We build alignment stations for fibre-optic and micro-assembly laboratories, each one to a single customer's order. We need our own compact hexapod positioning platform to hold and place the work in them.

1. Volume: 40 a year, assembled by one fitter.
2. Cost: parts and machining under €20,000 each, without the control cabinet.
3. Travel from the middle position: 10 mm in any level direction, together with 5 degrees of tilt. Also, each by itself, 7 mm up or down and 5 degrees of yaw.
4. Motion: 50 mm/s under load, and steps of 0.05 µm or finer. It moves about a quarter of the time.
5. Load: 1 kg centred within 2 mm of the axis, or 0.5 kg up to 32 mm off it, with the centre up to 20 mm above the mounting face. The load must stay put when the power fails.
6. Our fixtures need six M3 threads, equally spaced on a 64 mm circle, and two 3 mm dowel holes on the same circle, 15 and 225 degrees from one of the threads.
7. Size: within a 250 mm circle, apart from the cables. The mounting face never stands more than 200 mm above the bench. Mass 7 kg at most.
8. It stands free on the bench. A 20 N sideways push at the mounting face must neither tip nor damage it.
9. It must lock for transport and while fixtures are screwed on.
10. The cabinet stands 2.5 m away. Cables leave at bench level on one side, and a 50 N tug on them must not reach the moving parts. A leg must be replaceable without cutting a wire.
11. Surroundings: a clean, dry laboratory.
12. We are a milling and turning shop. We cannot grind or lap.

## Design

**How long a leg, and how much stroke**

The fixtures' screws lie at 32 mm radius, so I put the six upper ball joints outside them, at 41 mm. The lower ones stand in three pairs at 62.5 mm. Seen from above, each leg's two balls are then 33.2 mm apart. A leg of 100 mm between balls stands √(100² − 33.2²) = 94.3 mm high and leans 19.4 degrees.

The hardest move is 10 mm of shift with 5 degrees of tilt. Tilt lifts an upper ball 41 × sin 5° = 3.6 mm, and with the shift along the leg's lean the leg grows to 107.0 mm. Going down 7 mm needs 93.4 mm. A stroke of 8 mm each way, from 92 to 108, covers both. If 5 degrees of yaw is added in the worst direction, the leg asks for 108.4 mm, and the controller refuses that corner.

A 130 mm leg would swing less for the same shift. But at the top of its travel, tilted, the plate's rim would stand about 206 mm above the bench. With 100 mm it stays near 174 mm.

**Moving quickly, and holding without power**

Platform, slides and ties come to about 0.4 kg. With 1 kg centred, each leg carries 1.4 × 9.81 / (6 × cos 19.4°) = 2.4 N. Toward the edges of the range, and with the load off centre, I estimate 5 N in the worst leg, still to be tested.

A fine screw would hold by itself, but a 0.5 mm lead at 50 mm/s turns at 6,000 rpm. A coarse ball screw runs more slowly and then drops its load without a brake. I choose a bought ultrasonic piezo motor that pushes directly on a ceramic strip on the slide: 8 N stall, 4 N steady, 250 mm/s unloaded. Its tips press with 36 N and hold about 7 N with the power off, so there is no gear, brake or backlash. If speed falls evenly with load, 5 N leaves 250 × (1 − 5/8) = 94 mm/s. The price is that 5 N is over the steady rating. The motors rest while the platform stands, and the duty is kept to 30%. Their maker must confirm 5 N at that duty before release, or a stronger motor must go in.

The motor is 39 mm long and must stand square to its strip. Pointing inward, the motors of neighbouring pairs would run into each other. Pointing outward, they reach roughly 100 mm from the axis, still over the base.

**A leg that we can make without grinding**

Each leg is an aluminium carrier with a slide on two bought crossed-roller ways, 40 mm long. At 108 mm the rails still overlap by 28 mm. We can't grind a fit, so the left wall of the carrier's slot is the datum, and the right wall stands back 0.3 mm. Four set screws push the right rail across that gap until the play is gone.

The motor's 36 N also acts on the rollers. At 45 degrees it pushes the carrier's sides apart with 18 N each way, so a yoke joins them above the readhead. The optical encoder reads a tape on the slide itself, in 10 nm counts.

Mirrored left and right legs would look tidier. They would also split 240 carriers a year into two parts, with two sets of programs and spares. The cost aim settles it: all six legs are alike, and the carrier has lock-screw holes on both sides. Castings would need patterns and the same machining afterwards, so carrier, slide, head, bracket and plates are all milled from 6061. The plates' joint seats are each cut in one set-up, because their relative positions matter most.

**Joints, spin and stops**

With shift, tilt and yaw together a ball swings about 32 degrees. Flexures won't do that, so I buy preloaded rolling ball joints rated for 40 degrees and 128 N. A hand can push the platform further, since the legs slip at 7 N. A crown on each slide head therefore lands on the upper housing at 39 degrees, 4.5 before the joint's neck would meet its lip.

A leg between two balls can spin about its own axis. A 2 mm spring-steel leaf joins the heads of each pair: it pivots on one head and slides under an acetal shoe on the other. Its play lets the heads twist as the platform tilts.

Beyond the stroke come limit markers at 0.5 mm, then a rubber buffer at 89.5 mm and a dog screw at 110 mm. For transport the legs park at 96 mm, and a countersunk screw in each carrier reaches 1.4 mm into a hole in the slide.

**A base against tipping**

A 20 N push at the raised mounting face, 170 mm up, tips with 3.4 N m. Without a heavy base, what stands on the feet weighs about 1.6 kg and resists with only 16 N × 67 mm = 1.1 N m, 67 mm being the distance from the axis to the line across the outer edges of two foot pads. A disc of 225 × 36 mm brings that to about 5.2 kg, and 51 N × 67 mm = 3.4 N m, which only balances the push. Work of 1 kg on the plate adds 0.7 N m. Steel of that size would weigh over 10 kg. Aluminium weighs the same as granite, but we could only turn or mill it flat, while a stone shop delivers granite lapped and cored. At 50 mm thick the stone would take the whole past 7 kg.

So four turned aluminium stops, 20 mm across, are glued under the stone's rim, 100 mm from the axis and 1 mm clear of the bench, so that the stone still stands on its three feet. Two are midway between feet, and the other two on both sides of the cables. A push that lifts a foot leans the machine by less than 2 degrees before it lands on them. They move the tipping line to at least 100 × cos 30° = 87 mm, and 51 N × 87 mm = 4.4 N m.

**Twelve cables through one hole**

Every motor and readhead keeps its own 3 m cable and 12 mm plug, which passes the stone's 40 mm well. The cables hang in free loops and go down through base plate and stone. A slit rubber grommet grips each one there. Under the stone two grooved bars clamp them, in grooves 0.5 mm shallower than the cable. The feet raise the stone 12 mm and the bars take 11 of it.

**Putting it together**

The fitter finishes each leg on the bench, where every screw is open to a straight driver, and sets the ways for the last time with the motor pressing. A jig then holds the six carriers while the legs are screwed to the base plate from below. The leaves follow. With the motor tips drawn back, each upper joint is lifted into its seat. The plugs go down the well, three M5 screws draw the base plate onto the stone, and grommet and clamp close from below. To change a leg, the clamp and grommet open again and the base plate comes off the stone, since the leg's screws lie under it. Its two cables come out whole.

**Check against the brief**

- Volume: no piece needs a mould or pattern. One fitter has about a week for each machine, which is to be tested.
- Cost: not costed. Six equal legs, bought joints and ways, and a drive without gears or brakes serve it. Quotes and machining hours must still be added up against the €20,000.
- Travel: met. Shift with tilt uses 7.0 of 8 mm, 7 mm up or down uses 6.6, and 5 degrees of yaw 1.2. Adding yaw to full shift and tilt can fall 0.4 mm short, which the brief doesn't ask for.
- Speed: 94 mm/s estimated against 50, to be tested.
- Steps: the encoder counts 10 nm. What the platform does through friction and joints is to be tested.
- Duty: not shown yet. 30% is allowed against a quarter, but the heat at 5 N hangs on the maker's answer.
- Load: to be tested. The estimated 5 N is under the 8 N stall and the 7 N hold, but over the 4 N steady rating.
- Fixture holes: met, with six M3 threads and two 3 mm H7 holes at 32 mm radius, the latter at 15 and 225 degrees from a thread.
- Size and mass: met, with 225 of 250 mm across, about 174 of 200 mm at the highest rim (180 with slipped legs), and about 6 of 7 kg estimated with cables and plugs.
- Side push: by the sum it doesn't fall over, to be tested with the legs slipped. With its legs locked the empty machine has 3.4 against 3.2 N m, too close on an estimated weight to promise that no foot lifts. Unlocked, 20 N makes the legs slip, and a raised platform can then tip the machine onto its stops. The buyer must say whether that lean is allowed; if not, the stone must be wider and its feet further out. Slipped legs can lift the face to about 180 mm, where the push makes 3.6 N m. Of the stops' 4.4 N m, the shifted platform takes about 4 N × 40 mm and the lean 51 N × 50 mm × sin 2°, together under 0.3, which leaves 4.1. For damage, I estimate 70 N on a joint rated at 128 N, and a stress of 200 MPa in its 2.2 mm neck, to be tested.
- Locking: met, at the one parked length. Tightening an M3 screw with 1 N m asks 1,000 / (6 × 0.35 × 37) = 13 N of each leg, only 5 MPa in the slide's hole.
- Cable exit and leg exchange: met, at bench level between two feet, and with plugs that pass the well. For the cabinet's 2.5 m, about 2.7 m of each cable is left beyond the stone. The way to the sockets must be measured, and longer cables ordered if it takes more. The 50 N tug is to be tested.
- Surroundings: met only where it is clean. The legs are open, and dust would reach ways and strip.
- Our machines: met. Everything ground or lapped is bought, and laser cutting and anodising are ordered out.

Two more weak spots remain. Going down at full speed, a leg needs an estimated 1.7 mm to brake, and with the marker at its worst place it has 1.6, so it may touch the buffer. The controller must cap the legs at 200 mm/s, which cuts the braking to 1.7 × 0.8² = 1.1 mm. And in motion the cable loops may lie on the plate and on each other, so they will need looking at for wear, and sleeves wherever they rub.

design.py (build123d, millimetres) builds the pieces and their assembly, and ends with product, the parts list, where each made piece names the folder of its shop programs. Its other words: bodies: what moves as one, the first standing still; joins: how the copies of a body hold; joints: a tree, each at 0 in the pose drawn; loops: pins that close a linkage; couples: gears, screws, belts and cables; cables: drawn only; order: each copy with the way it comes from, and how far; show: about six seconds of the product at work; yearly: how many are made in a year; spec: the ratings, loads, sizes and flows of such a product; drives: what moves each axis; tools: tool points with their payload. Part 1 of 2:

FILE: design.py
"""Compact hexapod: six ultrasonic piezo legs between two red plates, on a granite disc."""
import math

from build123d import *


# ---- Screws: clearance hole, counterbore across and deep; coarse pitch; head across and high, key
CLEAR = {2: 2.2, 3: 3.4, 5: 5.5, 8: 9}
CBORE = {2: (4, 2.2), 5: (9.5, 5.4)}
PITCH = {1.4: 0.3, 2: 0.4, 2.5: 0.45, 3: 0.5, 5: 0.8, 8: 1.25}
CAP_HEAD = {1.4: (2.6, 1.4, 1.3), 2: (3.8, 2, 1.5), 5: (8.5, 5, 4), 8: (13, 8, 6)}
SUNK_HEAD_D, BUTTON_SCREW = 4.5, (3, 5.7, 1.65, 2)  # ISO 10642 M2; ISO 7380 M3
EDGE, LEAD_IN = 0.3, 0.5  # broken edges; chamfers where pieces enter each other
# Every screw and shank of the legs goes in with a medium threadlocker; seats and threads are masked in anodising.

# ---- Granite and feet
GRANITE_D, GRANITE_T, GRANITE_EDGE = 225, 36, 1
WELL_D, WELL_ROUND, WELL_MOUTH_D = 40, 8, 60  # cable well through the middle, the polished radius of its upper edge, its lower chamfer
GROMMET_SEAT_D, GROMMET_SEAT_DEPTH = 43, 18  # bored from below
BASE_SCREW_HOLE, BASE_WASHER = 6.5, (5.3, 10, 1)  # cored through for the M5 screws that draw the base plate down; ISO 7089 M5
FOOT_R, FOOT_D, FOOT_H, FOOT_EDGE = 80, 62, 11, 1.5
FOOT_ANGLES = (60, 180, 300)
FOOT_PILOT_D, FOOT_PILOT_H, FOOT_PILOT_EDGE = 14, 5, 0.5
FOOT_BORE_D = 23
FOOT_BORE_DEPTH, FOOT_WASHER = 16, (8.4, 16, 1.6)  # ISO 7089 M8
PAD_D, PAD_HOLE, PAD_T, PAD_SINK, PAD_PLAY = 54, 20, 2, 1, 0.3
INSERT_D, INSERT_L, INSERT_SINK = 10, 12, 0.3
CORED_PLAY = 0.25  # a side, round inserts and pilots in the cored holes
INSERT_GROOVES, INSERT_GROOVE_W, INSERT_GROOVE_DEPTH = (3, 7), 2, 0.6  # keys for the epoxy
GRANITE_Z = FOOT_H + PAD_T - PAD_SINK
TABLE_Z = GRANITE_Z + GRANITE_T
# Stops against tipping, glued under the rim: midway between the feet, and 18 degrees to each side of the loom
RIM_STOP_R, RIM_STOP_D, RIM_STOP_GAP = 100, 20, 1
RIM_STOP_H, RIM_STOP_ANGLES = GRANITE_Z - RIM_STOP_GAP, (0, 120, 215, 251)

# ---- Base plate
LOBES = (0, 120, 240)
BASE_R, BASE_T, BASE_CORNER = 75, 8, 9
BASE_WAIST, BASE_WAIST_R = 47.5, 180
BASE_OPENING, BASE_OPENING_ROUND, BASE_SCREW_R = 60, 5, 38.5  # cable way, the radius of its edge, and M5 screws
BASE_JOINT_R, BASE_JOINT_SPREAD = 62.5, 12
BASE_SEAT_D, BASE_SEAT_DEPTH = 20.5, 1.5

# ---- Top plate
TOP_RING_R, TOP_OPENING, TOP_T = 37, 55, 7
TOP_LOBE_R, TOP_BLEND = 11, 3.5
TOP_JOINT_R, TOP_JOINT_SPREAD = 41, 41
TOOL_R, TOOL_HOLES, TOOL_DOWEL_D, TOOL_DOWEL_ANGLES = 32, 6, 3, (15, 225)  # M3 and H7 holes for the work

# ---- Rolling ball joint; origin at the ball's centre, shank along +z
BALL_D, BALL_PLAY = 6.35, 0.03
JOINT_D, JOINT_SEAT, JOINT_FACE = 20, 3.5, 3
JOINT_PILOT_D, JOINT_PILOT_H, PILOT_DEPTH = 9.98, 3, 3.3
JOINT_SEAT_D = 10  # H7 bore for the pilot
JOINT_LIP, JOINT_MOUTH_D = 1.4, 10.4
JOINT_SCREW_R, JOINT_SCREW_SINK = 7.5, 1
# A dowel in each seat clocks the housing by one of its plain holes, once the pilot is in
DOWEL_D, DOWEL_L, DOWEL_DEPTH = 2, 5, 3.5  # ISO 2338 m6, driven into a reamed H7 hole; the upper ones hang, and go in with retaining compound
DOWEL_CORE_D, DOWEL_CORE_DEPTH = 1.8, 4.2  # drilled before reaming; the step stops the dowel
NECK_D, NECK_END, STUD_HEX, STUD_HEX_START, SHOULDER, STUD_THREAD = 2.2, 4.8, 4, 6.5, 9, 7
NUT_AF, NUT_H = 5.5, 2.4

# ---- Leg; z from the lower ball toward the upper, x outward, y to the right as seen from outside
LEG_MID, LEG_TRAVEL = 100, 8  # ball to ball; stroke each way
# Past each end of the stroke come the limit, located within 0.4 at worst, and then the stop. From 250 mm/s a leg with its share of the load
# brakes in 1.7 going down and 0.8 going up
LIMIT_PAST, OVERRUN_DOWN, OVERRUN_UP = 0.5, 2.5, 2
LEG_MIN, LEG_MAX = LEG_MID - LEG_TRAVEL - OVERRUN_DOWN, LEG_MID + LEG_TRAVEL + OVERRUN_UP
CARRIER_W, CARRIER_FRONT, CARRIER_BACK, CARRIER_TOP = 25, 3.5, -6.5, 67
CARRIER_BOTTOM = SHOULDER + NUT_H
CARRIER_TOE_W, CARRIER_TOE_BACK, CARRIER_KNEE = 17, -3.5, 26
WINDOW_W, WINDOW_CORNER = 12.4, 1.6
CHEEK_BACK, CHEEK_BOTTOM = -17, 33
# The carrier's back is closed round the readhead: a yoke above it joins both sides, which 18 N each way then spread by under 0.005
YOKE_BACK, YOKE_TOP = -11, 75

# Crossed-roller ways of size 1: 4 x 8.5 a pair, rollers 1.5
RAIL_L, RAIL_W, RAIL_T, WAY_W = 40, 3.9, 4, 8.5
RAIL_HOLE, RAIL_HOLES, RAIL_CBORE = 1.8, (5, 15, 25, 35), (3.1, 1.7)
# The holes are tapped M2. On the slide an M1.4 screw passes through the thread's core with 0.1 or more a side, so the rail butts on the spine
RAIL_THREAD, RAIL_CORE, RAIL_THROUGH_SCREW = 2, 1.65, 1.4
ROLLER_D, ROLLER_L, ROLLER_PITCH, ROLLERS = 1.5, 1.4, 2.5, 10
CAGE_L, CAGE_W, CAGE_T = 25, 3.6, 0.4
RAIL_SCREW_SEAT = (2.4, 4.2)  # hole and counterbore in the carrier: 0.2 each way for the preload screws to take up
SPINE_W, RAIL_SEAT = 4, -2
RAIL_BACK = RAIL_SEAT - RAIL_T
WAYS_W = SPINE_W + 2 * WAY_W
CAGE_X, CAGE_Y = RAIL_SEAT - RAIL_T / 2, (SPINE_W + WAY_W) / 2
RAIL_START = CARRIER_TOP - RAIL_L
OUTER_SCREW_Y, INNER_SCREW_Y = WAYS_W / 2 - RAIL_HOLE, SPINE_W / 2 + RAIL_HOLE
RAIL_SCREW_Z = [RAIL_START + z for z in RAIL_HOLES]
# The ways lie in a T-slot. Its left wall is the datum; the right one stands back by a gap, across which the preload screws push
PRELOAD_GAP, CHANNEL_FLOOR, CHANNEL_CORNER, SEAT_CORNER = 0.3, -7, 7.6, 1.6
CHANNEL_LEFT, CHANNEL_RIGHT = -WAYS_W / 2, WAYS_W / 2 + PRELOAD_GAP

# Slide and head; z from the upper ball
SLIDE_BOTTOM, SLIDE_TOP, SLIDE_FRONT, SLIDE_LAND = -69, -16.5, 1.5, 2
SLIDE_TOE = 0.5  # below rails and strip; it lands on the buffer
# Lower stop: a rubber buffer on the window's sill. Met unbraked at 250 mm/s it gives 0.3, with about 60 N
BUFFER_L, BUFFER_W, BUFFER_T, BUFFER_X = 8, 5, 1.5, -1
WINDOW_BOTTOM = LEG_MIN + SLIDE_BOTTOM - SLIDE_TOE - BUFFER_T
SLIDE_W = SPINE_W + 2 * RAIL_W
SLIDE_RAIL_END = SLIDE_BOTTOM + RAIL_L + 2
STRIP_L, STRIP_W, STRIP_T = 45, 10, 1.5
STRIP_END, STRIP_FACE = SLIDE_BOTTOM + STRIP_L, SLIDE_FRONT + STRIP_T
SCALE_L, SCALE_T, SCALE_GAP, SCALE_LEDGE = 36, 0.2, 0.8, 0.3  # the tape's upper end butts against a ledge of the slide
SLIDE_BACK = RAIL_BACK - SCALE_LEDGE
MARK_W, MARK_L, MARK_DEPTH = 1.2, 0.3, 0.05  # the reference mark in the middle of the scale, read at mid stroke
MARKER_L, MARKER_W, MARKER_T = SCALE_L / 2 - LEG_TRAVEL - LIMIT_PAST, 1.2, 0.1  # a limit marker lies flush with each end of the tape
# Upper stop: the dog of an ISO 4028 screw in a groove of the slide; run home, backed off a quarter turn and locked. It bears about 300 N
STOP_THREAD, STOP_L, DOG_D, DOG_L, STOP_X, STOP_Z = 2.5, 6, 1.5, 1.5, -0.1, 57
STOP_GROOVE_W, STOP_GROOVE_L, STOP_GROOVE_DEPTH, STOP_PLAY = 1.9, 23.5, 0.9, 0.1
STOP_GROOVE_Z = STOP_Z - DOG_D / 2 - LEG_MAX + STOP_GROOVE_L / 2
# Lock for transport and for screwing on work: with all legs at the park length, a countersunk screw in each runs into a clearance hole in the
# slide's side. Its head seats in the carrier with its tip clear of the hole's floor, so tightening it puts no load on the rollers. Backed out five turns
# it is free. Carrier and slide have their holes on both sides, and the screw sits on the side away from the leg's partner
LOCK_THREAD, LOCK_L, LOCK_FREE, LOCK_X = 2, 8, 2, (RAIL_SEAT + SLIDE_FRONT) / 2
LOCK_Z, LOCK_HOLE, LOCK_DEPTH, LOCK_MOUTH, LEG_PARK = 37, CLEAR[LOCK_THREAD], 2.5, 2.5, 96
HEAD_W, HEAD_FRONT, HEAD_BACK, HEAD_BOTTOM, HEAD_EDGE = 15, 7.5, -6, -21.5, 0.5
HEAD_SCREW_Y, HEAD_SCREW_Z = 3.5, -18.5
# Swing stop: a crown round the shank lands near the rim of the upper housing's face at 39 degrees, 4.5 before the neck would meet the lip.
# That also keeps the lower balls to 40 degrees. A side push of 20 N on the top plate then loads a joint with 70 N and its neck with 200 MPa
CROWN_D, CROWN_BORE, CROWN_H = 11.4, 6, 0.8

# Optical readhead
READER_L, READER_W, READER_T, READER_CABLE = 36, 15, 10, 4
READER_FACE = RAIL_BACK - SCALE_T - SCALE_GAP
READER_X, READER_Z = READER_FACE - READER_T / 2, CARRIER_TOP - READER_L / 2
READER_SCREW_Z = (READER_Z - 11, READER_Z + 13)
READER_SLEEVE_D, READER_SLEEVE_L, READER_WINDOW, READER_EDGE = 5.5, 2, 12, 1
# The opening for it in the carrier's back. Its upper end butts against the yoke, between two reliefs for its corners
READER_PLAY, OPENING_CORNER = 0.3, 1.6
OPENING_LEFT, OPENING_TOP = -READER_W / 2 - READER_PLAY, CARRIER_TOP + OPENING_CORNER
MARK_Z = READER_Z - LEG_MID
SCALE_END = MARK_Z + SCALE_L / 2

# ---- Ultrasonic motor, bought closed, tuned and cabled; x from its nose, y down the leg, z from the bracket
MOTOR_L, MOTOR_W, MOTOR_T, MOTOR_CORNER = 39, 25.7, 12.7, 0.5
MOTOR_Z = 53.5  # its place on the leg
MOTOR_GAP = 1  # between nose and strip, set with the maker's shim
MOTOR_NOSE = STRIP_FACE + MOTOR_GAP
MOTOR_SCREWS, MOTOR_THREAD = [(x, y) for x in (3.5, 32.5) for y in (-10.9, 10.9)], 6.5
TIP_D, TIP_Y = 2.5, 5
PLATE_X, PLATE_L, PLATE_W, PLATE_CORNER, PLATE_T = 23.5, 28, 14, 0.8, 0.3  # rating plate on its side
RELEASE_W, RELEASE_D, RELEASE_SEAM, RELEASE_SLOT = 6.5, 3, 0.2, 0.6  # square plate in its tail, with the slotted screw that releases the preload
COVER_T, COVER_SEAM = 1.2, 0.2  # the cover on that side, and the seam round it
OUTLET_X, OUTLET_Z, MOTOR_CABLE, MOTOR_SLEEVE_D, MOTOR_SLEEVE_L = 18, 9, 3, 4.5, 2

# Motor bracket, in the leg's axes
BRACKET_BACK, BRACKET_HEEL = -14.5, -2.5
BRACKET_POCKET, BRACKET_POCKET_AT, BRACKET_POCKET_DEPTH, BRACKET_POCKET_CORNER = (26, 14), (20, MOTOR_Z), 4, 2.6
BRACKET_SCREW_X, BRACKET_SCREW_Z = 0.5, (47, 57)
BRACKET_SLOT, BRACKET_BAY, BRACKET_SINK = 1, 5.2, 2.4  # travel for pushing the motor up to its shim; bays for the screws' heads

# ---- Tie leaf between the heads of a pair
TIE_Z, TIE_T, TIE_W = -14, 2, 8.5
# The play under bush and shoe takes up 9 degrees of twist between the heads. It lets a leg spin 3 degrees, which alters no length,
# and the motor's weight keeps the leg at one side of it
PIVOT_PLAY, GUIDE_PLAY = 0.5, 0.8
TIE_FLOAT = GUIDE_PLAY / 2  # the leaf stands in the middle of the shoe's play
TIE_HOLE, TIE_HEEL, TIE_TAIL, TIE_TAIL_W = 4.4, 14.5, 8.5, 3  # the tail stands far enough out to pass beside the motor with the leg on its buffer
TIE_RELIEF_X, TIE_RELIEF_R, TIE_RELIEF = 16.5, 30, 1  # in the lower edge, which then clears the motor bracket
TIE_SPAN, TIE_SLOT, TIE_END = 50, 12.5, 60.5
TIE_EYES, TIE_WINDOWS, TIE_WINDOW_L, TIE_WINDOW_W, TIE_CORNER = (-7.5, 19), (11, 27.5), 4, 3, 1.4
GUIDE_D, GUIDE_L, GUIDE_HEAD_D, GUIDE_HEAD_H, GUIDE_THREAD, GUIDE_NECK = 4, 6, 7, 3, 5, 1  # shoulder screw
SHOE_L, SHOE_W, SHOE_BORE, SHOE_LUG_D, SHOE_LUG_X, SHOE_END_PLAY = 14, 8, 4.1, 4.1, 4.6, 0.2
SHOE_SEAT = TIE_T + GUIDE_PLAY
SHOE_T, SHOE_LUG_H = GUIDE_L - SHOE_SEAT, SHOE_SEAT - SHOE_END_PLAY
BUSH_D, BUSH_BORE, BUSH_FLANGE_D, BUSH_FLANGE_T = 4.1, 3.1, 7, 1
BUSH_L = TIE_T + PIVOT_PLAY

# ---- Grommet in the well, cable clamp under the granite, and the plugs for the controller
LOOM_ANGLE, LOOM_PITCH = 233, 4.2
# The grommet grips each cable in a hole of its own, clear of the stone; below it no cable moves
GROMMET_D, GROMMET_T, GROMMET_RING, GROMMET_SLIT, GROMMET_SQUEEZE = 44, 6, 14, 0.5, 0.3
GROMMET_Z = GRANITE_Z + GROMMET_SEAT_DEPTH - GROMMET_T
MOTOR_HOLE_SPREAD, READER_HOLE_SPREAD = 45, -105  # from the lobe, toward the leg's own side; a readhead's cable crosses to the other
# Two bars, one on the other, with a groove for each cable: as wide as the cable, and shallower by the squeeze
CLAMP_R, CLAMP_L, CLAMP_W, CLAMP_CORNER, CLAMP_SCREW_Y = 70, 56, 20, 3, 21
COMB_H, CLAMP_H, GROOVES, GROOVE_PITCH, CLAMP_SQUEEZE = 4, 7, 6, 5, 0.5
CLAMP_STRAIGHT = 14  # the cables run straight this far to each side of the clamp's middle
PLUG_D, PLUG_L, PLUG_RELIEF_D, PLUG_RELIEF_L, PLUG_NOSE_D, PLUG_NOSE_L, PLUG_WALL, PLUG_KEY = 12, 26, 6, 12, 9, 10, 0.8, 1
LOOM_RIM, LOOM_TURN, LOOM_FLOOR, LOOM_FORK = 100, 7, 14, 90  # where the loom turns, and by how much; its runs from there to the floor and to the fork
MOTOR_KEYS, ENCODER_KEYS = (180,), (150, 210)  # the two kinds of plug can't be swapped
PLUG_SPLAY, PLUG_LEAD, PLUG_PITCH, PLUG_FAN, PLUG_STRAIGHT = 35, 80, 14, 55, 8

# ---- Cable ways. Each cable has a lane in the clamp; there the motor cables lie over the readhead cables
CABLE_BEND = 22
MOTOR_DROP, READER_DROP = 5, 12  # from the outlet to the first bend's corner
MOTOR_LANES, READER_LANES = (2.5, 0.5, -0.5, -2.5, -1.5, 1.5), (-1.5, 0.5, -0.5, 1.5, 2.5, -2.5)
PART_R, PART_GAP, PART_PITCH = 34, 8, 3.5  # before the clamp the motor cables part, and the nearest readhead cables pass down between them
MOTOR_ARCH, READER_ARCH = 50, 43  # height from which the cables drop into the grommet
MOTOR_LOOPS = [((90, 20, 60), (59, 30, 60), (33, 20, 74)), ((77, 30, 74), (47, 30, 72), (20, 16, 73)),  # free loops: out along the lobe, aside, height
               ((88, 21, 61), (59, 35, 62), (28, 17, 69)), ((88, 27, 60), (58, 34, 61), (30, 25, 72)),
               ((90, 32, 55), (50, 29, 60), (33, 14, 73)), ((83, 28, 60), (60, 32, 60), (35, 21, 71))]
# Each readhead's cable has a service loop for the leg's swing: behind the partner's foot, under the motor cables and round into the well.
# The left leg's lies inside and over the right leg's. From sleeve to grommet they are 116 and 124 long
READER_LOOPS = [((48, 14, 57), (27, 28, 66), (4, 29, 60)), ((56, 8, 58), (27, 28, 60), (7, 31, 58)),  # out along the lobe, toward the partner, height
                ((46, 5, 63), (40, 21, 62), (9, 34, 68)), ((54, 6, 58), (32, 31, 60), (11, 28, 58)),
                ((46, 14, 59), (23, 30, 68), (3, 26, 56)), ((53, 4, 59), (40, 26, 59), (8, 31, 59))]

# ---- Pose of the platform: the middle of the upper balls over the lower ones; roll, pitch, yaw
POSE_SHIFT, POSE_TURN = (-3, 6, 92), (3, -4.5, -10.5)

UP = (Align.CENTER, Align.CENTER, Align.MIN)
DOWN = (Align.CENTER, Align.CENTER, Align.MAX)
SIDES = (-1, 1)


def polar(radius, angle, z=0):
    return Vector(radius * math.cos(math.radians(angle)), radius * math.sin(math.radians(angle)), z)


def facing(at, way):
    """A plane at a point, with its z along a direction."""
    return Plane(origin=at, z_dir=way)


def section_x(x):
    """Sketch plane across x; its axes are y and z."""
    return Plane.YZ.offset(x)


def section_y(y):
    """Sketch plane across y; its axes are x and z, and it looks toward -y."""
    return Plane.XZ.offset(-y)


# ---- Where the joints and legs stand
LEGS = [(lobe, side) for lobe in LOBES for side in SIDES]
BASE_BALL_Z = TABLE_Z + BASE_T - BASE_SEAT_DEPTH + JOINT_SEAT
BASE_JOINTS = [Rot(Z=lobe + side * BASE_JOINT_SPREAD) * Pos(BASE_JOINT_R, 0) for lobe, side in LEGS]
TOP_JOINTS = [Rot(Z=lobe + side * TOP_JOINT_SPREAD) * Pos(TOP_JOINT_R, 0) for lobe, side in LEGS]
JOINT_THROUGH = [Pos(polar(JOINT_SCREW_R, a)) for a in (0, 120, 240)]
JOINT_TAPPED = [Pos(polar(JOINT_SCREW_R, a)) for a in (60, 180, 300)]
# An upper housing hangs upside down, so its plain and tapped holes change places
BASE_DOWELS, TOP_DOWELS = [joint * JOINT_THROUGH[0] for joint in BASE_JOINTS], [joint * JOINT_TAPPED[1] for joint in TOP_JOINTS]
BASE_SCREWS = [polar(BASE_SCREW_R, a) for a in FOOT_ANGLES]
# The grommet's holes, in the loom's axes; the loom leaves under the last lobe
MOTOR_HOLES, READER_HOLES = ([Rot(Z=lobe - LOBES[-1] + side * spread) * Pos(GROMMET_RING, 0) for lobe, side in LEGS] for spread in (MOTOR_HOLE_SPREAD, READER_HOLE_SPREAD))
CLAMP_PLACE = Rot(Z=LOOM_ANGLE) * Pos(CLAMP_R, 0)
CLAMP_SCREWS = [(CLAMP_PLACE * Pos(0, s * CLAMP_SCREW_Y)).position for s in SIDES]


def platform_at(shift, turn):
    return Pos(0, 0, BASE_BALL_Z) * Pos(shift) * Rot(*turn)


def leg_lengths(platform):
    return [((platform * top).position - low).length for top, low in zip(TOP_JOINTS, LOWER_BALLS)]


def leg_place(k):
    """The carrier's axes. The tie leaf turns the faces of a pair parallel to the line between its heads."""
    way = [(b - a).normalized() for a, b in zip(LOWER_BALLS, UPPER_BALLS)]
    left, right = (UPPER_BALLS[i] + way[i] * TIE_Z for i in (k - k % 2, k - k % 2 + 1))
    return Plane(origin=LOWER_BALLS[k], x_dir=(right - left).cross(way[k]), z_dir=way[k]).location


def tie_place(k):
    """The leaf turns on the right-hand head, and its x points to the guide screw of the left-hand one."""
    pivot, guide = Plane(PIVOTS[k + 1]).offset(TIE_FLOAT), PIVOTS[k].position
    reach = guide - pivot.origin
    return Plane(origin=pivot.origin, x_dir=reach - pivot.z_dir * reach.dot(pivot.z_dir), z_dir=pivot.z_dir).location


def shoe_place(guide, tie):
    """The shoe is square to its screw, and turned along the leaf."""
    seat, along = Plane(guide).offset(SHOE_SEAT), Plane(tie).x_dir
    return Plane(origin=seat.origin, x_dir=along - seat.z_dir * along.dot(seat.z_dir), z_dir=seat.z_dir).location


PLATFORM = platform_at(POSE_SHIFT, POSE_TURN)
LOWER_BALLS = [joint.position + Vector(0, 0, BASE_BALL_Z) for joint in BASE_JOINTS]
UPPER_BALLS = [(PLATFORM * joint).position for joint in TOP_JOINTS]
LENGTHS = leg_lengths(PLATFORM)
CARRIERS = [leg_place(k) for k in range(len(LEGS))]
SLIDES = [place * Pos(0, 0, length) for place, length in zip(CARRIERS, LENGTHS)]
MOTORS = [place * Pos(MOTOR_NOSE, -MOTOR_T / 2, MOTOR_Z) * Rot(X=-90) for place in CARRIERS]
PIVOTS = [place * Pos(HEAD_FRONT, 0, TIE_Z) * Rot(Y=90) for place in SLIDES]
TIES = [tie_place(k) for k in (0, 2, 4)]
SHOES = [shoe_place(guide, tie) for guide, tie in zip(PIVOTS[::2], TIES)]
LOWER_HOUSINGS = [Pos(0, 0, BASE_BALL_Z) * joint for joint in BASE_JOINTS]
UPPER_HOUSINGS = [PLATFORM * joint * Rot(Y=180) for joint in TOP_JOINTS]
LOOM = Rot(Z=LOOM_ANGLE)
FORK = LOOM * Pos(LOOM_RIM, 0) * Rot(Z=LOOM_TURN) * Pos(LOOM_FORK, 0)
BRANCHES = [FORK * Rot(Z=s * PLUG_SPLAY) * Pos(PLUG_LEAD, 0) for s in SIDES]
MOTOR_PLUGS, ENCODER_PLUGS = ([branch * Pos(0, lane * PLUG_PITCH, PLUG_D / 2) * Rot(Y=90) for lane in lanes] for branch, lanes in zip(BRANCHES, (MOTOR_LANES, READER_LANES)))


# ======================================================================== Stand
def make_granite():
    with BuildPart() as granite:
        Cylinder(GRANITE_D / 2, GRANITE_T, align=UP)
        chamfer(granite.edges().filter_by(GeomType.CIRCLE), GRANITE_EDGE)
        Hole(WELL_D / 2)
        fillet(granite.edges().group_by(Axis.Z)[-1].sort_by(SortBy.RADIUS)[0], WELL_ROUND)
        with Locations(facing((0, 0, 0), (0, 0, -1))):
            CounterSinkHole(GROMMET_SEAT_D / 2, WELL_MOUTH_D / 2, GROMMET_SEAT_DEPTH, counter_sink_angle=90)
        with Locations([polar(FOOT_R, a, GRANITE_T) for a in FOOT_ANGLES]):
            CounterBoreHole(CLEAR[8] / 2, FOOT_BORE_D / 2, FOOT_BORE_DEPTH)
        with Locations([polar(FOOT_R, a) for a in FOOT_ANGLES]):
            Cylinder(FOOT_PILOT_D / 2 + CORED_PLAY, FOOT_PILOT_H + FOOT_PILOT_EDGE, align=UP, mode=Mode.SUBTRACT)
        with Locations(BASE_SCREWS):
            Hole(BASE_SCREW_HOLE / 2)
        with Locations(CLAMP_SCREWS):
            Cylinder(INSERT_D / 2 + CORED_PLAY, INSERT_L + INSERT_SINK, align=UP, mode=Mode.SUBTRACT)
    return granite.part


def make_foot():
    with BuildPart() as foot:
        Cylinder(FOOT_D / 2, FOOT_H, align=UP)
        chamfer(foot.edges().filter_by(GeomType.CIRCLE), FOOT_EDGE)
        with Locations((0, 0, FOOT_H)):
            Cylinder(FOOT_PILOT_D / 2, FOOT_PILOT_H, align=UP)
        chamfer(foot.edges().group_by(Axis.Z)[-1], FOOT_PILOT_EDGE)
        Cylinder(PAD_D / 2 + PAD_PLAY, PAD_SINK, align=UP, mode=Mode.SUBTRACT)
        Hole(8 / 2)  # M8
    return foot.part


def make_foot_pad():
    with BuildPart() as pad:
        with BuildSketch():
            Circle(PAD_D / 2)
            Circle(PAD_HOLE / 2, mode=Mode.SUBTRACT)
        extrude(amount=PAD_T)
    return pad.part


def make_rim_stop():
    """Clear of the bench until a push tips the machine."""
    with BuildPart() as stop:
        Cylinder(RIM_STOP_D / 2, RIM_STOP_H, align=UP)
        chamfer(stop.edges().filter_by(GeomType.CIRCLE), FOOT_EDGE)
    return stop.part


def make_insert():
    with BuildPart() as insert:
        Cylinder(INSERT_D / 2, INSERT_L, align=UP)
        chamfer(insert.edges().filter_by(GeomType.CIRCLE), EDGE)
        with BuildSketch(Plane.XZ):
            with Locations([(INSERT_D / 2, z) for z in INSERT_GROOVES]):
                Rectangle(2 * INSERT_GROOVE_DEPTH, INSERT_GROOVE_W, align=(Align.CENTER, Align.MIN))
        revolve(axis=Axis.Z, mode=Mode.SUBTRACT)
        Hole(5 / 2)  # M5
    return insert.part


def make_cable_grommet():
    """Each cable is pulled into its hole through a slit; then the disc is pushed up into the well, to its shoulder."""
    with BuildPart() as grommet:
        with BuildSketch():
            Circle(GROMMET_D / 2)
            for holes, cable in ((MOTOR_HOLES, MOTOR_CABLE), (READER_HOLES, READER_CABLE)):
                with Locations(holes):
                    Circle((cable - GROMMET_SQUEEZE) / 2, mode=Mode.SUBTRACT)
                    Rectangle(GROMMET_D / 2, GROMMET_SLIT, align=(Align.MIN, Align.CENTER), mode=Mode.SUBTRACT)
        extrude(amount=GROMMET_T)
    return grommet.part


def clamp_bar(height, cable):
    """Origin on the grooved face, which looks up."""
    with BuildPart() as bar:
        with BuildSketch():
            RectangleRounded(CLAMP_W, CLAMP_L, CLAMP_CORNER)
        extrude(amount=-height)
        with GridLocations(0, GROOVE_PITCH, 1, GROOVES):
            Box(CLAMP_W, cable, cable - CLAMP_SQUEEZE, align=DOWN, mode=Mode.SUBTRACT)
        with Locations([(0, s * CLAMP_SCREW_Y) for s in SIDES]):
            Hole(CLEAR[5] / 2)
    return bar.part


def make_cable_comb():
    """Presses the motor cables against the granite."""
    return clamp_bar(COMB_H, MOTOR_CABLE)


def make_cable_clamp():
    """Presses the readhead cables against the comb's back."""
    with BuildPart() as clamp:
        add(clamp_bar(CLAMP_H, READER_CABLE))
        with Locations([facing((0, s * CLAMP_SCREW_Y, -CLAMP_H), (0, 0, -1)) for s in SIDES]):
            Hole(CBORE[5][0] / 2, CBORE[5][1])
    return clamp.part


# ======================================================================== Plates
def make_base_plate():
    with BuildPart() as plate:
        with BuildSketch() as outline:
            Circle(BASE_R)
            with Locations([polar(BASE_WAIST + BASE_WAIST_R, a) for a in FOOT_ANGLES]):
                Circle(BASE_WAIST_R, mode=Mode.SUBTRACT)
            fillet([v for v in outline.vertices() if abs(v.Y) > 1 and Vector(v).length > BASE_R - 1], BASE_CORNER)
        extrude(amount=BASE_T)
        chamfer(plate.edges().group_by(Axis.Z)[-1], EDGE)
        Hole(BASE_OPENING / 2)
        fillet(plate.faces().sort_by(Axis.Z)[-1].inner_wires()[0].edges(), BASE_OPENING_ROUND)
        with Locations([Pos(0, 0, BASE_T) * joint for joint in BASE_JOINTS]):
            Cylinder(BASE_SEAT_D / 2, BASE_SEAT_DEPTH, align=DOWN, mode=Mode.SUBTRACT)
        with Locations([Pos(0, 0, BASE_T - BASE_SEAT_DEPTH) * joint for joint in BASE_JOINTS]):
            Cylinder(JOINT_SEAT_D / 2, PILOT_DEPTH, align=DOWN, mode=Mode.SUBTRACT)
            Cone(JOINT_SEAT_D / 2, JOINT_SEAT_D / 2 + LEAD_IN, LEAD_IN, align=DOWN, mode=Mode.SUBTRACT)
        with Locations([Pos(0, 0, BASE_T - BASE_SEAT_DEPTH) * at for at in BASE_DOWELS]):
            Cylinder(DOWEL_D / 2, DOWEL_DEPTH, align=DOWN, mode=Mode.SUBTRACT)
            Cylinder(DOWEL_CORE_D / 2, DOWEL_CORE_DEPTH, align=DOWN, mode=Mode.SUBTRACT)
        with Locations([facing((joint * hole).position, (0, 0, -1)) for joint in BASE_JOINTS for hole in JOINT_TAPPED]):
            CounterBoreHole(CLEAR[2] / 2, CBORE[2][0] / 2, CBORE[2][1])
        with Locations(BASE_SCREWS):
            Hole(5 / 2)  # M5
    return plate.part


def make_top_plate():
    with BuildPart() as plate:
        with BuildSketch():
            Circle(TOP_RING_R)
            with Locations(TOP_JOINTS):
                Circle(TOP_LOBE_R)
            offset(amount=TOP_BLEND)  # out and back again: blends every notch between lobes and ring
            offset(amount=-TOP_BLEND)
            Circle(TOP_OPENING / 2, mode=Mode.SUBTRACT)
        extrude(amount=TOP_T)
        chamfer(plate.edges().group_by(Axis.Z)[-1], EDGE)
        with Locations(TOP_JOINTS):
            Cylinder(JOINT_SEAT_D / 2, PILOT_DEPTH, align=UP, mode=Mode.SUBTRACT)
            Cone(JOINT_SEAT_D / 2 + LEAD_IN, JOINT_SEAT_D / 2, LEAD_IN, align=UP, mode=Mode.SUBTRACT)
        with Locations(TOP_DOWELS):
            Cylinder(DOWEL_D / 2, DOWEL_DEPTH, align=UP, mode=Mode.SUBTRACT)
            Cylinder(DOWEL_CORE_D / 2, DOWEL_CORE_DEPTH, align=UP, mode=Mode.SUBTRACT)
        with Locations([Pos(0, 0, TOP_T) * joint * hole for joint in TOP_JOINTS for hole in JOINT_THROUGH]):
            CounterBoreHole(CLEAR[2] / 2, CBORE[2][0] / 2, CBORE[2][1])
        with PolarLocations(TOOL_R, TOOL_HOLES):
            Hole(3 / 2)  # M3
        with Locations([polar(TOOL_R, a) for a in TOOL_DOWEL_ANGLES]):
            Hole(TOOL_DOWEL_D / 2)  # H7, for ISO 2338 dowels
    return plate.part


# ======================================================================== Leg
def make_carrier():
    half, toe = CARRIER_W / 2, CARRIER_TOE_W / 2
    with BuildPart() as carrier:
        with BuildSketch(section_y(half)):  # the side, with the yoke and the cheek that holds the readhead
            Polygon((CARRIER_FRONT, CARRIER_BOTTOM), (CARRIER_FRONT, CARRIER_TOP), (RAIL_SEAT, CARRIER_TOP), (RAIL_SEAT, YOKE_TOP), (YOKE_BACK, YOKE_TOP),
                    (YOKE_BACK, CARRIER_TOP), (CHEEK_BACK, CARRIER_TOP), (CHEEK_BACK, CHEEK_BOTTOM), (CARRIER_BACK, CHEEK_BOTTOM), (CARRIER_BACK, CARRIER_KNEE),
                    (CARRIER_TOE_BACK, CARRIER_BOTTOM), align=None)
        extrude(amount=CARRIER_W)
        with BuildSketch(section_x(CARRIER_FRONT)):  # the face, tapered toward the ball
            Polygon((toe, CARRIER_BOTTOM), (half, CARRIER_KNEE), (half, YOKE_TOP), (-half, YOKE_TOP), (-half, CARRIER_KNEE), (-toe, CARRIER_BOTTOM), align=None)
        extrude(amount=CHEEK_BACK - CARRIER_FRONT, mode=Mode.INTERSECT)
        with BuildSketch(section_x(YOKE_BACK)):  # all but the cheek ends at the yoke's back
            with Locations((READER_W / 2, 0)):
                Rectangle(CARRIER_W, YOKE_TOP, align=(Align.MAX, Align.MIN))
        extrude(amount=CHEEK_BACK, mode=Mode.SUBTRACT)
        with BuildSketch(section_x(CARRIER_BACK)):  # opening for the readhead
            with Locations((READER_W / 2, CARRIER_TOP)):
                Rectangle(READER_W / 2 - OPENING_LEFT, CARRIER_TOP, align=(Align.MAX, Align.MAX))
            with Locations((OPENING_LEFT + OPENING_CORNER, CARRIER_TOP), (READER_W / 2 - OPENING_CORNER, CARRIER_TOP)):
                Circle(OPENING_CORNER)
        extrude(amount=CHEEK_BACK, mode=Mode.SUBTRACT)
        with BuildSketch(section_x(RAIL_SEAT)) as channel:  # T-slot for the ways, flared at its mouth
            Polygon((CHANNEL_LEFT, WINDOW_BOTTOM), (CHANNEL_RIGHT, WINDOW_BOTTOM), (CHANNEL_RIGHT, YOKE_TOP - LEAD_IN), (CHANNEL_RIGHT + LEAD_IN, YOKE_TOP),
                    (CHANNEL_LEFT - LEAD_IN, YOKE_TOP), (CHANNEL_LEFT, YOKE_TOP - LEAD_IN), align=None)
            fillet(channel.vertices().group_by(Axis.Y)[0], CHANNEL_CORNER)
        extrude(amount=CHANNEL_FLOOR - RAIL_SEAT, mode=Mode.SUBTRACT)
        with BuildSketch(section_x(CARRIER_FRONT)):
            with Locations((0, WINDOW_BOTTOM)):
                RectangleRounded(WINDOW_W, YOKE_TOP, WINDOW_CORNER, align=(Align.CENTER, Align.MIN))
        extrude(amount=CHANNEL_FLOOR - CARRIER_FRONT, mode=Mode.SUBTRACT)
        with Locations([facing((CARRIER_FRONT, s * OUTER_SCREW_Y, z), (1, 0, 0)) for s in SIDES for z in RAIL_SCREW_Z]):
            CounterBoreHole(RAIL_SCREW_SEAT[0] / 2, RAIL_SCREW_SEAT[1] / 2, CBORE[2][1], CARRIER_FRONT - RAIL_SEAT)
        with Locations([facing((CAGE_X, half, z), (0, 1, 0)) for z in RAIL_SCREW_Z]):
            Hole(2 / 2, half - CHANNEL_RIGHT)  # M2 preload screws
        with Locations(facing((STOP_X, half, STOP_Z), (0, 1, 0))):
            Hole(STOP_THREAD / 2, half)  # M2.5 for the stop screw
        with Locations([facing((LOCK_X, s * half, LOCK_Z), (0, s, 0)) for s in SIDES]):
            CounterSinkHole(LOCK_THREAD / 2, SUNK_HEAD_D / 2, half, counter_sink_angle=90)  # M2, and the seat for the lock screw's head
        with Locations([facing((READER_X, half, z), (0, 1, 0)) for z in READER_SCREW_Z]):
            Hole(CLEAR[3] / 2, half)
        with Locations([facing((BRACKET_SCREW_X, -half, z), (0, -1, 0)) for z in BRACKET_SCREW_Z]):
            Hole(2 / 2, half)  # M2
        Hole(3 / 2, WINDOW_BOTTOM)  # M3 for the joint's shank
    return carrier.part


def make_slide():
    with BuildPart() as slide:
        with BuildSketch(section_x(SLIDE_BACK)) as outline:
            with Locations((0, SLIDE_TOP)):
                Rectangle(SLIDE_W, SLIDE_TOP - SLIDE_BOTTOM + SLIDE_TOE, align=(Align.CENTER, Align.MAX))
            chamfer(outline.vertices().group_by(Axis.Y)[0], SLIDE_TOE)
        extrude(amount=SLIDE_LAND - SLIDE_BACK)
        with BuildSketch(section_x(RAIL_SEAT)):  # rail seats, with the spine between them
            with Locations([(s * (SPINE_W + SLIDE_W) / 2, SLIDE_RAIL_END) for s in SIDES]):
                RectangleRounded(SLIDE_W, 2 * RAIL_L, SEAT_CORNER, align=(Align.CENTER, Align.MAX))
        extrude(amount=SLIDE_BACK - RAIL_SEAT, mode=Mode.SUBTRACT)
        with BuildSketch(section_x(RAIL_BACK)):  # seat of the scale, up to its ledge
            with Locations((0, SCALE_END)):
                Rectangle(SLIDE_W, 2 * SCALE_L, align=(Align.CENTER, Align.MAX))
        extrude(amount=-SCALE_LEDGE, mode=Mode.SUBTRACT)
        with BuildSketch(section_x(SLIDE_FRONT)):  # seat of the drive strip, which butts against the land
            with Locations((0, STRIP_END)):
                Rectangle(SLIDE_W, 2 * STRIP_L, align=(Align.CENTER, Align.MAX))
        extrude(amount=SLIDE_LAND - SLIDE_FRONT, mode=Mode.SUBTRACT)
        with BuildSketch(section_y(SLIDE_W / 2)):  # the stop screw's dog runs in this groove
            with Locations((STOP_X, STOP_GROOVE_Z)):
                SlotOverall(STOP_GROOVE_L, STOP_GROOVE_W, rotation=90)
        extrude(amount=STOP_GROOVE_DEPTH, mode=Mode.SUBTRACT)
        with Locations([facing((LOCK_X, s * SLIDE_W / 2, LOCK_Z - LEG_PARK), (0, s, 0)) for s in SIDES]):
            CounterSinkHole(LOCK_HOLE / 2, LOCK_MOUTH / 2, LOCK_DEPTH, counter_sink_angle=90)
        with Locations([facing((RAIL_SEAT, s * INNER_SCREW_Y, SLIDE_BOTTOM + z), (-1, 0, 0)) for s in SIDES for z in RAIL_HOLES]):
            Hole(RAIL_THROUGH_SCREW / 2, SLIDE_FRONT - RAIL_SEAT)  # M1.4
        with Locations([facing((SLIDE_LAND, s * HEAD_SCREW_Y, HEAD_SCREW_Z), (1, 0, 0)) for s in SIDES]):
            Hole(2 / 2)  # M2
    return slide.part


def make_buffer():
    with BuildPart() as buffer:
        with BuildSketch():
            RectangleRounded(BUFFER_W, BUFFER_L, LEAD_IN)
        extrude(amount=BUFFER_T)
    return buffer.part


def make_head():
    with BuildPart() as head:
        with BuildSketch(Plane.XY.offset(-SHOULDER)):
            with Locations((HEAD_BACK, 0)):
                Rectangle(HEAD_FRONT - HEAD_BACK, HEAD_W, align=(Align.MIN, Align.CENTER))
        extrude(amount=HEAD_BOTTOM + SHOULDER)
        chamfer(head.faces().sort_by(Axis.X)[-1].edges(), HEAD_EDGE)
        with BuildSketch(Plane.XY.offset(-SHOULDER)):  # crown
            Circle(CROWN_D / 2)
            Circle(CROWN_BORE / 2, mode=Mode.SUBTRACT)
        extrude(amount=CROWN_H)
        chamfer(head.faces().sort_by(Axis.Z)[-1].outer_wire().edges(), EDGE)
        with Locations((SLIDE_LAND, 0, SLIDE_TOP)):  # rebate for the slide
            Box(SLIDE_LAND - HEAD_BACK, HEAD_W, SLIDE_TOP - HEAD_BOTTOM, align=(Align.MAX, Align.CENTER, Align.MAX), mode=Mode.SUBTRACT)
        Hole(3 / 2, -SLIDE_TOP)  # M3 for the joint's shank
        with Locations(facing((HEAD_FRONT, 0, TIE_Z), (1, 0, 0))):
            Hole(3 / 2, HEAD_FRONT)  # M3 for the pivot or guide screw, which ends 1 or more short of the shank
        with Locations([facing((HEAD_FRONT, s * HEAD_SCREW_Y, HEAD_SCREW_Z), (1, 0, 0)) for s in SIDES]):
            CounterBoreHole(CLEAR[2] / 2, CBORE[2][0] / 2, CBORE[2][1])
    return head.part


def make_motor_bracket():
    with BuildPart() as bracket:
        with BuildSketch(Plane.XY.offset(MOTOR_Z)):  # the heel laps over the carrier's side
            Polygon((BRACKET_HEEL, BRACKET_BACK), (MOTOR_NOSE + MOTOR_L, BRACKET_BACK), (MOTOR_NOSE + MOTOR_L, -MOTOR_T / 2), (CARRIER_FRONT, -MOTOR_T / 2),
                    (CARRIER_FRONT, -CARRIER_W / 2), (BRACKET_HEEL, -CARRIER_W / 2), align=None)
        extrude(amount=MOTOR_W / 2, both=True)
        with BuildSketch(section_y(BRACKET_BACK)):
            with Locations(BRACKET_POCKET_AT):
                RectangleRounded(*BRACKET_POCKET, BRACKET_POCKET_CORNER)
        extrude(amount=-BRACKET_POCKET_DEPTH, mode=Mode.SUBTRACT)
        with BuildSketch(section_y(BRACKET_BACK)):  # bays for the heads, open to the edge
            with Locations([(MOTOR_NOSE + x, MOTOR_Z + y + math.copysign(BRACKET_BAY / 2, y)) for x, y in MOTOR_SCREWS]):
                SlotCenterToCenter(BRACKET_BAY, BRACKET_BAY, rotation=90)
        extrude(amount=-BRACKET_SINK, mode=Mode.SUBTRACT)
        with BuildSketch(section_y(BRACKET_BACK)):
            with Locations([(MOTOR_NOSE + x, MOTOR_Z + y) for x, y in MOTOR_SCREWS]):
                SlotCenterToCenter(BRACKET_SLOT, CLEAR[2])
        extrude(amount=BRACKET_BACK, mode=Mode.SUBTRACT)
        with Locations([facing((BRACKET_SCREW_X, BRACKET_BACK, z), (0, -1, 0)) for z in BRACKET_SCREW_Z]):
            CounterSinkHole(CLEAR[2] / 2, SUNK_HEAD_D / 2, counter_sink_angle=90)
    return bracket.part


def make_tie_leaf():
    """Origin on the pivot; x toward the other leg. A push on a motor's tail bends it with 16 MPa a newton, so it springs back from 60 N."""
    with BuildPart() as leaf:
        with BuildSketch() as outline:
            end, half = TIE_END, TIE_W / 2
            Polygon((-TIE_HEEL, -half), (end, -half), (end, half), (TIE_TAIL_W - TIE_HEEL, half), (TIE_TAIL_W - TIE_HEEL, TIE_TAIL), (-TIE_HEEL, TIE_TAIL), align=None)
            fillet(outline.vertices(), TIE_CORNER)
            with Locations((TIE_RELIEF_X, half - TIE_RELIEF + TIE_RELIEF_R)):
                Circle(TIE_RELIEF_R, mode=Mode.SUBTRACT)
            Circle(TIE_HOLE / 2, mode=Mode.SUBTRACT)
            with Locations((TIE_SPAN, 0)):
                SlotCenterToCenter(TIE_SLOT, TIE_HOLE, mode=Mode.SUBTRACT)
            with Locations([(x, 0) for x in TIE_EYES]):
                Circle(TIE_WINDOW_W / 2, mode=Mode.SUBTRACT)
            with Locations([(x, 0) for x in TIE_WINDOWS]):
                SlotCenterToCenter(TIE_WINDOW_L, TIE_WINDOW_W, mode=Mode.SUBTRACT)
        extrude(amount=TIE_T)
    return leaf.part


def make_pivot_bush():
    """The leaf turns on its collar, under its flange."""
    with BuildPart() as bush:
        Cylinder(BUSH_D / 2, BUSH_L, align=UP)
        with Locations((0, 0, BUSH_L)):
            Cylinder(BUSH_FLANGE_D / 2, BUSH_FLANGE_T, align=UP)
        Hole(BUSH_BORE / 2)
    return bush.part


def make_tie_shoe():
    """Turns on the guide screw, under its head, and so keeps the leaf on the head; its two lugs run in the leaf's slot."""
    with BuildPart() as shoe:
        with BuildSketch():
            SlotOverall(SHOE_L, SHOE_W)
        extrude(amount=SHOE_T)
        with Locations([(s * SHOE_LUG_X, 0) for s in SIDES]):
            Cylinder(SHOE_LUG_D / 2, SHOE_LUG_H, align=DOWN)
        Hole(SHOE_BORE / 2)
    return shoe.part


# ======================================================================== Bought units
def make_motor_case():
    """The closed motor, with its two alumina tips and the sleeve of its cable. The tips are sprung inside, and press the strip with 36 N together."""
    with BuildPart() as case:
        with BuildSketch():
            RectangleRounded(MOTOR_L, MOTOR_W, MOTOR_CORNER, align=(Align.MIN, Align.CENTER))
        extrude(amount=MOTOR_T)
        with BuildSketch(Plane.XY.offset(MOTOR_T - COVER_T)):  # seam under the cover
            RectangleRounded(MOTOR_L, MOTOR_W, MOTOR_CORNER, align=(Align.MIN, Align.CENTER))
            offset(amount=-COVER_SEAM, mode=Mode.SUBTRACT)
        extrude(amount=COVER_SEAM, mode=Mode.SUBTRACT)
        with Locations([facing((0, s * TIP_Y, MOTOR_T / 2), (-1, 0, 0)) for s in SIDES]):
            Cylinder(TIP_D / 2, MOTOR_GAP, align=UP)
        with Locations(facing((OUTLET_X, MOTOR_W / 2, OUTLET_Z), (0, 1, 0))):
            Cylinder(MOTOR_SLEEVE_D / 2, MOTOR_SLEEVE_L, align=UP)
        with BuildSketch(Plane.XY.offset(MOTOR_T)):
            with Locations((PLATE_X, 0)):
                RectangleRounded(PLATE_L, PLATE_W, PLATE_CORNER)
        extrude(amount=-PLATE_T, mode=Mode.SUBTRACT)
        with Locations([facing((x, y, 0), (0, 0, -1)) for x, y in MOTOR_SCREWS]):
            Hole(2 / 2, MOTOR_THREAD)  # M2
    return case.part


def make_rating_plate():
    with BuildPart() as plate:
        with BuildSketch():
            RectangleRounded(PLATE_L, PLATE_W, PLATE_CORNER)
        extrude(amount=PLATE_T)
    return plate.part


def make_release_plate():
    """A quarter turn of its screw draws the tips back for fitting, or lets their springs press."""
    with BuildPart() as plate:
        with BuildSketch():
            RectangleRounded(RELEASE_W, RELEASE_W, PLATE_CORNER)
        extrude(amount=PLATE_T)
        with BuildSketch(Plane.XY.offset(PLATE_T)):
            Circle(RELEASE_D / 2)
            Circle(RELEASE_D / 2 - RELEASE_SEAM, mode=Mode.SUBTRACT)
            Rectangle(RELEASE_D - RELEASE_SEAM, RELEASE_SLOT)
        extrude(amount=-RELEASE_SEAM, mode=Mode.SUBTRACT)
    return plate.part


def make_joint_housing():
    with BuildPart() as housing:
        with Locations((0, 0, -JOINT_SEAT)):
            Cylinder(JOINT_D / 2, JOINT_SEAT + JOINT_FACE, align=UP)
            Cylinder(JOINT_PILOT_D / 2, JOINT_PILOT_H, align=DOWN)
        chamfer(housing.edges().group_by(Axis.Z)[0], LEAD_IN)
        chamfer(housing.edges().group_by(Axis.Z)[-1], EDGE)
        Sphere(BALL_D / 2 + BALL_PLAY, mode=Mode.SUBTRACT)
        with Locations((0, 0, JOINT_LIP)):
            Cone(math.sqrt((BALL_D / 2) ** 2 - JOINT_LIP ** 2), JOINT_MOUTH_D / 2, JOINT_FACE - JOINT_LIP, align=UP, mode=Mode.SUBTRACT)
        with Locations([Pos(0, 0, JOINT_FACE) * hole for hole in JOINT_THROUGH]):
            CounterBoreHole(CLEAR[2] / 2, CBORE[2][0] / 2, JOINT_SCREW_SINK)
        with Locations(JOINT_TAPPED):
            Hole(2 / 2)  # M2
    return housing.part


def make_joint_stud():
    with BuildPart() as stud:
        Sphere(BALL_D / 2)
        Cylinder(NECK_D / 2, NECK_END, align=UP)
        with Locations((0, 0, NECK_END)):
            Cone(NECK_D / 2, STUD_HEX / 2 - 0.1, STUD_HEX_START - NECK_END, align=UP)
        with BuildSketch(Plane.XY.offset(STUD_HEX_START)):
            RegularPolygon(STUD_HEX / 2, 6, major_radius=False)
        extrude(amount=SHOULDER - STUD_HEX_START)
        with Locations((0, 0, SHOULDER)):
            Cylinder(3 / 2, STUD_THREAD, align=UP)  # M3
        chamfer(stud.edges().group_by(Axis.Z)[-1], EDGE)
    return stud.part

def make_rail(hole):
    """Seat on x = 0, back on y = 0, groove toward +y."""
    with BuildPart() as rail:
        with BuildSketch():
            Rectangle(RAIL_T, RAIL_W, align=(Align.MAX, Align.MIN))
            with Locations((-RAIL_T / 2, WAY_W / 2)):
                Rectangle(ROLLER_D, ROLLER_D, rotation=45, mode=Mode.SUBTRACT)
        extrude(amount=RAIL_L / 2, both=True)
        chamfer(rail.edges().filter_by(Axis.X).group_by(Axis.Y)[0], EDGE)
        with Locations([facing((-RAIL_T, RAIL_HOLE, z - RAIL_L / 2), (-1, 0, 0)) for z in RAIL_HOLES]):
            CounterBoreHole(hole / 2, RAIL_CBORE[0] / 2, RAIL_CBORE[1])
    return rail.part


def make_roller_cage():
    with BuildPart() as cage:
        Box(CAGE_W, CAGE_T, CAGE_L)
        with Locations([facing((0, 0, (k - (ROLLERS - 1) / 2) * ROLLER_PITCH), (1, (-1) ** k, 0)) for k in range(ROLLERS)]):
            Cylinder(ROLLER_D / 2, ROLLER_L)
    return cage.part


def make_drive_strip():
    with BuildPart() as strip:
        Box(STRIP_T, STRIP_W, STRIP_L, align=(Align.MIN, Align.CENTER, Align.MAX))
    return strip.part


def make_scale():
    with BuildPart() as tape:
        Box(SCALE_T, SPINE_W, SCALE_L, align=(Align.MAX, Align.CENTER, Align.CENTER))
        with Locations((-SCALE_T, 0, 0)):
            Box(2 * MARK_DEPTH, MARK_W, MARK_L, mode=Mode.SUBTRACT)
    return tape.part


def make_limit_marker():
    with BuildPart() as marker:
        Box(MARKER_T, MARKER_W, MARKER_L, align=(Align.MAX, Align.CENTER, Align.CENTER))
    return marker.part


def make_readhead():
    """Reads toward +x; the cable leaves at -z."""
    with BuildPart() as reader:
        Box(READER_T, READER_W, READER_L)
        chamfer(reader.edges().filter_by(Axis.Z).group_by(Axis.X)[0], READER_EDGE)
        with Locations((READER_T / 2, 0, 0)):
            Box(1, SPINE_W + 1, READER_WINDOW, mode=Mode.SUBTRACT)
        with Locations((0, 0, -READER_L / 2)):
            Cylinder(READER_SLEEVE_D / 2, READER_SLEEVE_L, align=DOWN)
        with Locations([facing((0, 0, z - READER_Z), (0, 1, 0)) for z in READER_SCREW_Z]):
            Hole(3 / 2)  # M3
    return reader.part


def make_plug(key_angles):
    """Round push-pull plug along z; the cable enters its bend relief at the origin."""
    nose = PLUG_RELIEF_L + PLUG_L
    with BuildPart() as plug:
        Cone(PLUG_RELIEF_D / 2, PLUG_NOSE_D / 2, PLUG_RELIEF_L, align=UP)
        with Locations((0, 0, PLUG_RELIEF_L)):
            Cylinder(PLUG_D / 2, PLUG_L, align=UP)
        with BuildSketch(Plane.XY.offset(nose)):
            Circle(PLUG_NOSE_D / 2)
            with Locations([Rot(Z=a) * Pos(PLUG_NOSE_D / 2, 0) for a in key_angles]):
                Rectangle(PLUG_KEY, PLUG_KEY)
            Circle(PLUG_NOSE_D / 2 - PLUG_WALL, mode=Mode.SUBTRACT)
        extrude(amount=PLUG_NOSE_L)
    return plug.part


# ======================================================================== Fasteners
def hex_socket(z, key, depth):
    with BuildPart() as socket:
        with BuildSketch(Plane.XY.offset(z)):
            RegularPolygon(key / 2, 6, major_radius=False)
        extrude(amount=-depth)
    return socket.part


def make_cap_screw(d, length):
    head_d, head_h, key = CAP_HEAD[d]
    with BuildPart() as screw:
        Cylinder(head_d / 2, head_h, align=UP)
        Cylinder(d / 2, length, align=DOWN)
        chamfer(screw.edges().group_by(Axis.Z)[0] + screw.edges().group_by(Axis.Z)[-1], d / 10)
        add(hex_socket(head_h, key, 0.55 * head_h), mode=Mode.SUBTRACT)
    return screw.part


def make_button_screw(length):
    d, head_d, head_h, key = BUTTON_SCREW
    with BuildPart() as screw:
        Cylinder(head_d / 2, head_h, align=UP)
        fillet(screw.edges().group_by(Axis.Z)[-1], 0.85 * head_h)
        Cylinder(d / 2, length, align=DOWN)
        add(hex_socket(head_h, key, 0.6 * head_h), mode=Mode.SUBTRACT)
    return screw.part


def make_sunk_screw(d, length, key):
    with BuildPart() as screw:
        Cone(d / 2, SUNK_HEAD_D / 2, (SUNK_HEAD_D - d) / 2, align=DOWN)
        Cylinder(d / 2, length, align=DOWN)
        add(hex_socket(0, key, 0.85), mode=Mode.SUBTRACT)
    return screw.part


def make_set_screw(d, length, key):
    with BuildPart() as screw:
        Cylinder(d / 2, length, align=DOWN)
        chamfer(screw.edges().group_by(Axis.Z)[0], d / 8)
        add(hex_socket(0, key, 0.4 * length), mode=Mode.SUBTRACT)
    return screw.part


def make_guide_screw():
    with BuildPart() as screw:
        with Locations((0, 0, GUIDE_L)):
            Cylinder(GUIDE_HEAD_D / 2, GUIDE_HEAD_H, align=UP)
        Cylinder(GUIDE_D / 2, GUIDE_L, align=UP)
        Cylinder(NECK_D / 2, GUIDE_NECK, align=DOWN)
        with Locations((0, 0, -GUIDE_NECK)):
            Cylinder(3 / 2, GUIDE_THREAD - GUIDE_NECK, align=DOWN)  # M3
        chamfer(screw.edges().group_by(Axis.Z)[0] + screw.edges().group_by(Axis.Z)[-1], EDGE)
        add(hex_socket(GUIDE_L + GUIDE_HEAD_H, 2, 1.5), mode=Mode.SUBTRACT)
    return screw.part


def make_washer(bore, outside, thickness):
    with BuildPart() as washer:
        Cylinder(outside / 2, thickness, align=UP)
        Hole(bore / 2)
    return washer.part


def make_lock_nut():
    with BuildPart() as nut:
        with BuildSketch():
            RegularPolygon(NUT_AF / 2, 6, major_radius=False)
            Circle(3 / 2, mode=Mode.SUBTRACT)  # M3
        extrude(amount=NUT_H)
    return nut.part


def make_dog_screw():
    """Origin on the dog's end."""
    with BuildPart() as screw:
        Cylinder(DOG_D / 2, DOG_L, align=UP)
        with Locations((0, 0, DOG_L)):
            Cylinder(STOP_THREAD / 2, STOP_L - DOG_L, align=UP)  # M2.5
        chamfer(screw.edges().group_by(Axis.Z)[-1], EDGE)
        add(hex_socket(STOP_L, 1.3, 2), mode=Mode.SUBTRACT)
    return screw.part


def make_dowel():
    with BuildPart() as dowel:
        Cylinder(DOWEL_D / 2, DOWEL_L, align=UP)
        chamfer(dowel.edges().filter_by(GeomType.CIRCLE), DOWEL_D / 10)
    return dowel.part


# ======================================================================== Places of the repeated pieces
ALONG_X, AGAINST_X, ALONG_Y, AGAINST_Y, AGAINST_Z = Rot(Y=90), Rot(Y=-90), Rot(X=-90), Rot(X=90), Rot(X=180)
FEET = [Pos(polar(FOOT_R, a)) for a in FOOT_ANGLES]
RAIL_TURN = {-1: Rot(X=0), 1: Rot(X=180)}  # a rail's groove toward +y or -y
CAGE_Z = [(RAIL_START + RAIL_L + length + SLIDE_BOTTOM) / 2 for length in LENGTHS]  # it moves half as far as the slide
MARKERS = [Pos(RAIL_BACK - SCALE_T, s * (SPINE_W - MARKER_W) / 2, MARK_Z + s * (SCALE_L - MARKER_L) / 2) for s in SIDES]

if __name__ == "__main__":
    foot, pad, rim_stop, insert = make_foot(), make_foot_pad(), make_rim_stop(), make_insert()
    carrier, slide, head, bracket = make_carrier(), make_slide(), make_head(), make_motor_bracket()
    housing, stud, nut = make_joint_housing(), make_joint_stud(), make_lock_nut()
    carrier_rail, slide_rail, cage = make_rail(RAIL_THREAD), make_rail(RAIL_CORE), make_roller_cage()
    strip, tape, marker, reader = make_drive_strip(), make_scale(), make_limit_marker(), make_readhead()
    buffer, dog_screw, lock_screw = make_buffer(), make_dog_screw(), make_sunk_screw(LOCK_THREAD, LOCK_L, 1.3)
    case, rating_plate, release_plate = make_motor_case(), make_rating_plate(), make_release_plate()
    leaf, bush, guide_screw, shoe = make_tie_leaf(), make_pivot_bush(), make_guide_screw(), make_tie_shoe()
    motor_plug, encoder_plug = make_plug(MOTOR_KEYS), make_plug(ENCODER_KEYS)
    dowel, m5_washer, m8_washer = make_dowel(), make_washer(*BASE_WASHER), make_washer(*FOOT_WASHER)
    m1_4x5, m2x6, m2x8, m2x10, m5x12, m5x45, m8x30 = (make_cap_screw(*size) for size in ((1.4, 5), (2, 6), (2, 8), (2, 10), (5, 12), (5, 45), (8, 30)))
    m2x2, m2x6_sunk, m3x8, m3x10 = make_set_screw(2, 2, 0.9), make_sunk_screw(2, 6, 1.3), make_button_screw(8), make_button_screw(10)

    assembly = Compound(children=[
        Pos(0, 0, GRANITE_Z) * make_granite(),  # Granite-1
        *[at * Pos(0, 0, PAD_T - PAD_SINK) * foot for at in FEET],  # Foot
        *[at * pad for at in FEET],  # Foot pad
        *[Pos(polar(RIM_STOP_R, a, RIM_STOP_GAP)) * rim_stop for a in RIM_STOP_ANGLES],  # Rim stop
        *[at * Pos(0, 0, TABLE_Z - FOOT_BORE_DEPTH) * m8_washer for at in FEET],  # Foot washer
        *[at * Pos(0, 0, TABLE_Z - FOOT_BORE_DEPTH + FOOT_WASHER[2]) * m8x30 for at in FEET],  # Foot screw
        *[Pos(at) * Pos(0, 0, GRANITE_Z + INSERT_SINK) * insert for at in CLAMP_SCREWS],  # Insert
        Pos(0, 0, GROMMET_Z) * LOOM * make_cable_grommet(),  # Cable grommet-1
